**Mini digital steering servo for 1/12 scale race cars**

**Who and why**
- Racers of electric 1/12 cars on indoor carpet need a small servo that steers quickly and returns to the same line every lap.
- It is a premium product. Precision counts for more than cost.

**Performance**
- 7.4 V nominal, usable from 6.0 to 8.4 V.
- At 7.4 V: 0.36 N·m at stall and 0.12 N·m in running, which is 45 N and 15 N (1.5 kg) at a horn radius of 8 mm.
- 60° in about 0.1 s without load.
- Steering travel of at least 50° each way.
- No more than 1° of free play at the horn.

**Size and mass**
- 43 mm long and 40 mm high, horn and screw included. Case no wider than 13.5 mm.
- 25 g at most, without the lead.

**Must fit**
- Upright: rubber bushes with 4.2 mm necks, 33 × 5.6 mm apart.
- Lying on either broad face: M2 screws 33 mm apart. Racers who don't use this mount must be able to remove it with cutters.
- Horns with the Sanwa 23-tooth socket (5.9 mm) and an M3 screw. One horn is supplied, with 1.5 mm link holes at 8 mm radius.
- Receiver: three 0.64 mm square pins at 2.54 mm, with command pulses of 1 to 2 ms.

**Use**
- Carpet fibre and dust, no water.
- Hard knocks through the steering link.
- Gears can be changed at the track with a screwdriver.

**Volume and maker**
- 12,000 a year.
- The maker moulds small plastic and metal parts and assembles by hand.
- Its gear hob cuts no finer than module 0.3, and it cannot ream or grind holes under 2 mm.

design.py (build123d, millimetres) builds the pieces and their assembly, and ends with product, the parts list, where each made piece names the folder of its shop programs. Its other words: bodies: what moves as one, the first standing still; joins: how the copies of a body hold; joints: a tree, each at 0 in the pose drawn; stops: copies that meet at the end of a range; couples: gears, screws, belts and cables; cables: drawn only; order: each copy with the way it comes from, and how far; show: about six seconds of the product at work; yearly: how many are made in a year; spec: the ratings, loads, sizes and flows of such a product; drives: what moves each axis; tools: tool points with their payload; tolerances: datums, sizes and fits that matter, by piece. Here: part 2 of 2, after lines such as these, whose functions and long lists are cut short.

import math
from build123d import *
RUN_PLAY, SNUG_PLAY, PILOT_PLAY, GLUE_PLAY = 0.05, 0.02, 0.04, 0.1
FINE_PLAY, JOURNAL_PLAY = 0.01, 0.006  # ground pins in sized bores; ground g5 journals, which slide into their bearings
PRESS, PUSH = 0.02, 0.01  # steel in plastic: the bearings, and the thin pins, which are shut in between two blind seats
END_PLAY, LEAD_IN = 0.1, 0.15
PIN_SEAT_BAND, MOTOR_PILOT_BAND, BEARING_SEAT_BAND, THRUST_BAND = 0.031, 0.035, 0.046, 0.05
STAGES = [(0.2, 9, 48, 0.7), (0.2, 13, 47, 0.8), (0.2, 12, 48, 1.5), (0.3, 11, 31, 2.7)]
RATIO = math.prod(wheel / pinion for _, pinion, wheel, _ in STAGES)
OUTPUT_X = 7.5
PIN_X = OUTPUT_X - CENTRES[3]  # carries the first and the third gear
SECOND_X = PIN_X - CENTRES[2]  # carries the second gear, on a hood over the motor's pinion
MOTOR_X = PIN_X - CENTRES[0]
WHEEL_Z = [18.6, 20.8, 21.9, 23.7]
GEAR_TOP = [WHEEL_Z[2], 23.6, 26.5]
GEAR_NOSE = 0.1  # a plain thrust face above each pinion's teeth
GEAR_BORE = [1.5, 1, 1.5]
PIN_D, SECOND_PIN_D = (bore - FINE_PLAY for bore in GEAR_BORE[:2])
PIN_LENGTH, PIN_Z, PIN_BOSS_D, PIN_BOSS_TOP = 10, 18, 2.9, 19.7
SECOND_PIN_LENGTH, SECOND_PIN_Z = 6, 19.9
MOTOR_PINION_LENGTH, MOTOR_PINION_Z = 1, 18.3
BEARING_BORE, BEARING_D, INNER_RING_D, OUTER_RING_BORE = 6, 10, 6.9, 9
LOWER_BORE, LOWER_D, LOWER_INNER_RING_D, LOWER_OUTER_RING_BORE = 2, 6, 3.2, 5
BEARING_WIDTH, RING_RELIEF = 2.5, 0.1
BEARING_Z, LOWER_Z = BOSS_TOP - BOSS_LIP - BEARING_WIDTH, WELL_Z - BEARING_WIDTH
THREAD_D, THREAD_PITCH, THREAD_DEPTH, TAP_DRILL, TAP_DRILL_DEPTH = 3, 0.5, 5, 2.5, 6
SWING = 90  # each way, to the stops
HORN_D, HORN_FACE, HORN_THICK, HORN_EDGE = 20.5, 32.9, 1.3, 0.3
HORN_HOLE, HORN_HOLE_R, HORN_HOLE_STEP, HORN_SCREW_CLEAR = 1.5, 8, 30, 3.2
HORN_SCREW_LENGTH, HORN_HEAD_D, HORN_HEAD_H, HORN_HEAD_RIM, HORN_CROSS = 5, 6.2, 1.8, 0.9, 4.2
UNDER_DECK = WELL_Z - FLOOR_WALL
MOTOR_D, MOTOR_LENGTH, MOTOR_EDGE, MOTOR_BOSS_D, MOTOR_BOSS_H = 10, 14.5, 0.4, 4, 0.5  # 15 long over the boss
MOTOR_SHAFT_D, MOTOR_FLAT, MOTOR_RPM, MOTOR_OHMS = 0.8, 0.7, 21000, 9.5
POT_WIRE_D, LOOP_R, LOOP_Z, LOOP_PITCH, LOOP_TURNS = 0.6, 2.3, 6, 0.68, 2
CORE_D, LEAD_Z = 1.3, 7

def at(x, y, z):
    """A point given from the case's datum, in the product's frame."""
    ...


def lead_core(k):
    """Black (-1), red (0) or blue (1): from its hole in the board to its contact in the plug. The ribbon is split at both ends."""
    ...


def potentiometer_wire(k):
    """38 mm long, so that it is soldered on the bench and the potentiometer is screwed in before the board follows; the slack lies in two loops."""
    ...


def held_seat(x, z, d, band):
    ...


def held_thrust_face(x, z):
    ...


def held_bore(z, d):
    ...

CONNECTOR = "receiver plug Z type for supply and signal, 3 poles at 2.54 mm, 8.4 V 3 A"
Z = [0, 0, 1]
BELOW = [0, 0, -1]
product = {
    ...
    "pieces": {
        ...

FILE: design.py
        "Horn screw": {"bought": "binding head screw JIS B 1111 M3 x 5, cross recess, with nylon locking patch", "material": "steel", "finish": "blackened steel", "grams": 0.65,
                       "threads": [{"male": True, "d": THREAD_D, "pitch": THREAD_PITCH, "from": [0, 0, 0], "to": [0, 0, -HORN_SCREW_LENGTH]}]},
        "Plug housing": {"bought": CONNECTOR, "material": "PC", "finish": "#2f36a8 plastic", "grams": 0.25},
        "Plug contact": {"bought": CONNECTOR, "material": "phosphor bronze", "finish": "gold", "grams": 0.1},
    },
    "bodies": {
        "case": ["Middle case-1"],
        "output": ["Output gear-1", "Bearing inner ring-1", "Lower bearing inner ring-1", "Horn-1", "Horn screw-1", "Potentiometer shaft-1"],
        "third gear": ["Third gear-1"],
        "second gear": ["Second gear-1"],
        "first gear": ["First gear-1"],
        "rotor": ["Motor rotor-1", "Motor pinion-1"],
    },
    "joins": [
        ["Motor stator-1", "Middle case-1", "glue"],
        ["Motor stator-1", "Control board-1", "solder"],
        ["Fuse-1", "Control board-1", "solder"],
        ["Label-1", "Top case-1", "glue"],
        ["Motor pinion-1", "Motor rotor-1", "glue"],
        *[[pin, case, "press"] for pin in ("Gear pin-1", "Second pin-1") for case in ("Middle case-1", "Top case-1")],
        ["Bearing outer ring-1", "Top case-1", "press"],
        ["Lower bearing outer ring-1", "Middle case-1", "press"],
        ["Potentiometer shaft-1", "Output gear-1", "press"],
        ["Horn-1", "Output gear-1", "press"],
    ],
    "joints": [
        {"name": "output", "type": "hinge", "on": "case", "moves": "output", "at": at(OUTPUT_X, 0, BEARING_Z), "axis": Z, "range": [-SWING, SWING]},
        {"name": "third gear", "type": "hinge", "on": "case", "moves": "third gear", "at": at(PIN_X, 0, WHEEL_Z[2]), "axis": Z},
        {"name": "second gear", "type": "hinge", "on": "case", "moves": "second gear", "at": at(SECOND_X, 0, WHEEL_Z[1]), "axis": Z},
        {"name": "first gear", "type": "hinge", "on": "case", "moves": "first gear", "at": at(PIN_X, 0, WHEEL_Z[0]), "axis": Z},
        {"name": "rotor", "type": "hinge", "on": "case", "moves": "rotor", "at": at(MOTOR_X, 0, UNDER_DECK), "axis": Z},
    ],
    "stops": [{"joint": "output", "at": end, "between": ["Output gear-1", "Middle case-1"]} for end in (-SWING, SWING)],
    "couples": [
        {"follows": "third gear", "drive": "output", "ratio": -STAGES[3][2] / STAGES[3][1], "between": ["Third gear-1", "Output gear-1"]},
        {"follows": "second gear", "drive": "third gear", "ratio": -STAGES[2][2] / STAGES[2][1], "between": ["Second gear-1", "Third gear-1"]},
        {"follows": "first gear", "drive": "second gear", "ratio": -STAGES[1][2] / STAGES[1][1], "between": ["First gear-1", "Second gear-1"]},
        {"follows": "rotor", "drive": "first gear", "ratio": -STAGES[0][2] / STAGES[0][1], "between": ["Motor pinion-1", "First gear-1"]},
    ],
    # At 7.4 V, less 0.3 ohms of lead, bridge and shunt: 2.4 mN m x 217 x 0.7 = 0.36 N m at stall, and 60 degrees take 0.1 s. The motor's figures are estimates
    "drives": [{"joint": "output", "by": ["Motor stator-1", "Motor rotor-1"], "rated": 0.12, "peak": 0.36, "speed": int(6 * MOTOR_RPM / RATIO)}],
    "tools": [{"on": "Horn-1", "at": at(OUTPUT_X, -HORN_HOLE_R, HORN_FACE), "payload_kg": 1.5}],
    # Supply: 6.0 to 8.4 V from the receiver, 0.9 A at most, by the red and black cores (26 AWG) to J1, then through the fuse F1. It feeds the H-bridge Q1 to Q4 (10 A; it drives
    # or brakes, and no command shorts it), its gate driver U3, and the regulator U2, whose 3.3 V rail (5 mA) feeds the controller U1 and the potentiometer.
    # Command pulse: blue core to J1, through R1 to U1. Motor M1: from the bridge, by its own two pins; U1 reads its current at the shunt R3.
    # Potentiometer RV1: to U1, three 30 AWG wires. There is no holding brake or stop button: cutting the supply frees the output.
    # U1's firmware, which closes the loop and cuts back a lasting stall, is loaded through TP1, TP2 and the wiper's hole; it is not among these programs
    "cables": [
        *[{"d": CORE_D, "finish": colour, "through": lead_core(k)} for k, colour in ((-1, "black plastic"), (0, "#d8323c plastic"), (1, "#2f62c8 plastic"))],
        *[{"d": POT_WIRE_D, "finish": colour, "through": potentiometer_wire(k)} for k, colour in ((-1, "red plastic"), (0, "yellow plastic"), (1, "green plastic"))],
    ],
    # Motor, potentiometer wires and lead (threaded through its grommet) are soldered to the board on the bench, so that nothing is soldered in the case.
    # The steps leave out the wiring, the grease and the trimming of neutral
    "order": [
        {"put": ["Middle case-1"]},
        {"put": ["Gear pin-1", "Second pin-1"], "from": Z, "travel": 12},
        {"put": ["Lower bearing inner ring-1", "Lower bearing outer ring-1"], "from": Z, "travel": 14},
        {"put": ["Potentiometer body-1", "Potentiometer shaft-1"], "from": BELOW, "travel": 18},
        {"put": ["Potentiometer screw-1"], "from": BELOW, "travel": 18},
        {"group": "motor", "steps": [
            {"put": ["Motor stator-1", "Motor rotor-1"]},
            {"put": ["Motor pinion-1"], "from": Z, "travel": 5},
            {"put": ["Control board-1"], "from": BELOW, "travel": 5},
            {"put": ["Fuse-1"], "from": BELOW, "travel": 5},
        ]},
        {"put": ["@motor", "Grommet-1"], "from": BELOW, "travel": 20},
        # The whole train goes on in view; the potentiometer is at its middle, and the output gear's lug midway between the posts
        {"put": ["First gear-1"], "from": Z, "travel": 12},
        {"put": ["Second gear-1"], "from": Z, "travel": 12},
        {"put": ["Third gear-1"], "from": Z, "travel": 12},
        {"put": ["Output gear-1"], "from": Z, "travel": 16},
        {"group": "top", "steps": [{"put": ["Top case-1"]}, {"put": ["Bearing inner ring-1", "Bearing outer ring-1"], "from": BELOW, "travel": 12}]},
        {"put": ["@top"], "from": Z, "travel": 16},
        {"put": ["Bottom cover-1"], "from": BELOW, "travel": 8},
        {"put": [f"Case screw-{k}" for k in (1, 2, 3, 4)], "from": BELOW, "travel": 26},
        {"put": ["Label-1"], "from": Z, "travel": 8},
        {"put": ["Horn-1"], "from": Z, "travel": 6},
        {"put": ["Horn screw-1"], "from": Z, "travel": 8},
        {"put": ["Plug housing-1", "Plug contact-1", "Plug contact-2", "Plug contact-3"], "from": Z, "travel": 20},
    ],
    "show": [
        {"move": {"output": 45}, "seconds": 0.8},
        {"move": {"output": -45}, "seconds": 1.2},
        {"move": {"output": 85}, "seconds": 1.4},
        {"move": {"output": -85}, "seconds": 1.6},
        {"move": {"output": 0}, "seconds": 1},
    ],
    "tolerances": {
        "Top case": {"features": [
            held_seat(OUTPUT_X, BEARING_Z + BEARING_WIDTH / 2, BEARING_D - PRESS, BEARING_SEAT_BAND),
            held_seat(PIN_X, (GEAR_TOP[2] + PIN_Z + PIN_LENGTH) / 2, PIN_D - PUSH, PIN_SEAT_BAND),
            held_seat(SECOND_X, (GEAR_TOP[1] + SECOND_PIN_Z + SECOND_PIN_LENGTH) / 2, SECOND_PIN_D - PUSH, PIN_SEAT_BAND),
            held_thrust_face(PIN_X, GEAR_TOP[2] + END_PLAY),
            held_thrust_face(SECOND_X, GEAR_TOP[1] + END_PLAY),
        ]},
        "Middle case": {"features": [
            held_seat(OUTPUT_X, LOWER_Z + BEARING_WIDTH / 2, LOWER_D - PRESS, BEARING_SEAT_BAND),
            held_seat(PIN_X, (PIN_Z + PIN_BOSS_TOP) / 2, PIN_D - PUSH, PIN_SEAT_BAND),
            held_seat(SECOND_X, (SECOND_PIN_Z + WHEEL_Z[1]) / 2, SECOND_PIN_D - PUSH, PIN_SEAT_BAND),
            held_seat(MOTOR_X, UNDER_DECK + MOTOR_BOSS_H, MOTOR_BOSS_D + FINE_PLAY, MOTOR_PILOT_BAND),
            held_thrust_face(PIN_X, PIN_BOSS_TOP),
            held_thrust_face(SECOND_X, WHEEL_Z[1]),
        ]},
        "Motor pinion": held_bore(MOTOR_PINION_LENGTH / 2, MOTOR_SHAFT_D + SNUG_PLAY),
        **{name: held_bore(GEAR_TOP[k] - WHEEL_Z[k] - GEAR_NOSE, GEAR_BORE[k]) for k, name in enumerate(("First gear", "Second gear", "Third gear"))},
    },
    "spec": {"grams": 22, "volts": 7.4, "loads": [
        {"joint": "output", "newton_metres": 0.36},
        {"on": "Horn-1", "newtons": 45, "way": [1, 0, 0], "at": at(OUTPUT_X, -HORN_HOLE_R, HORN_FACE)},
    ]},
}
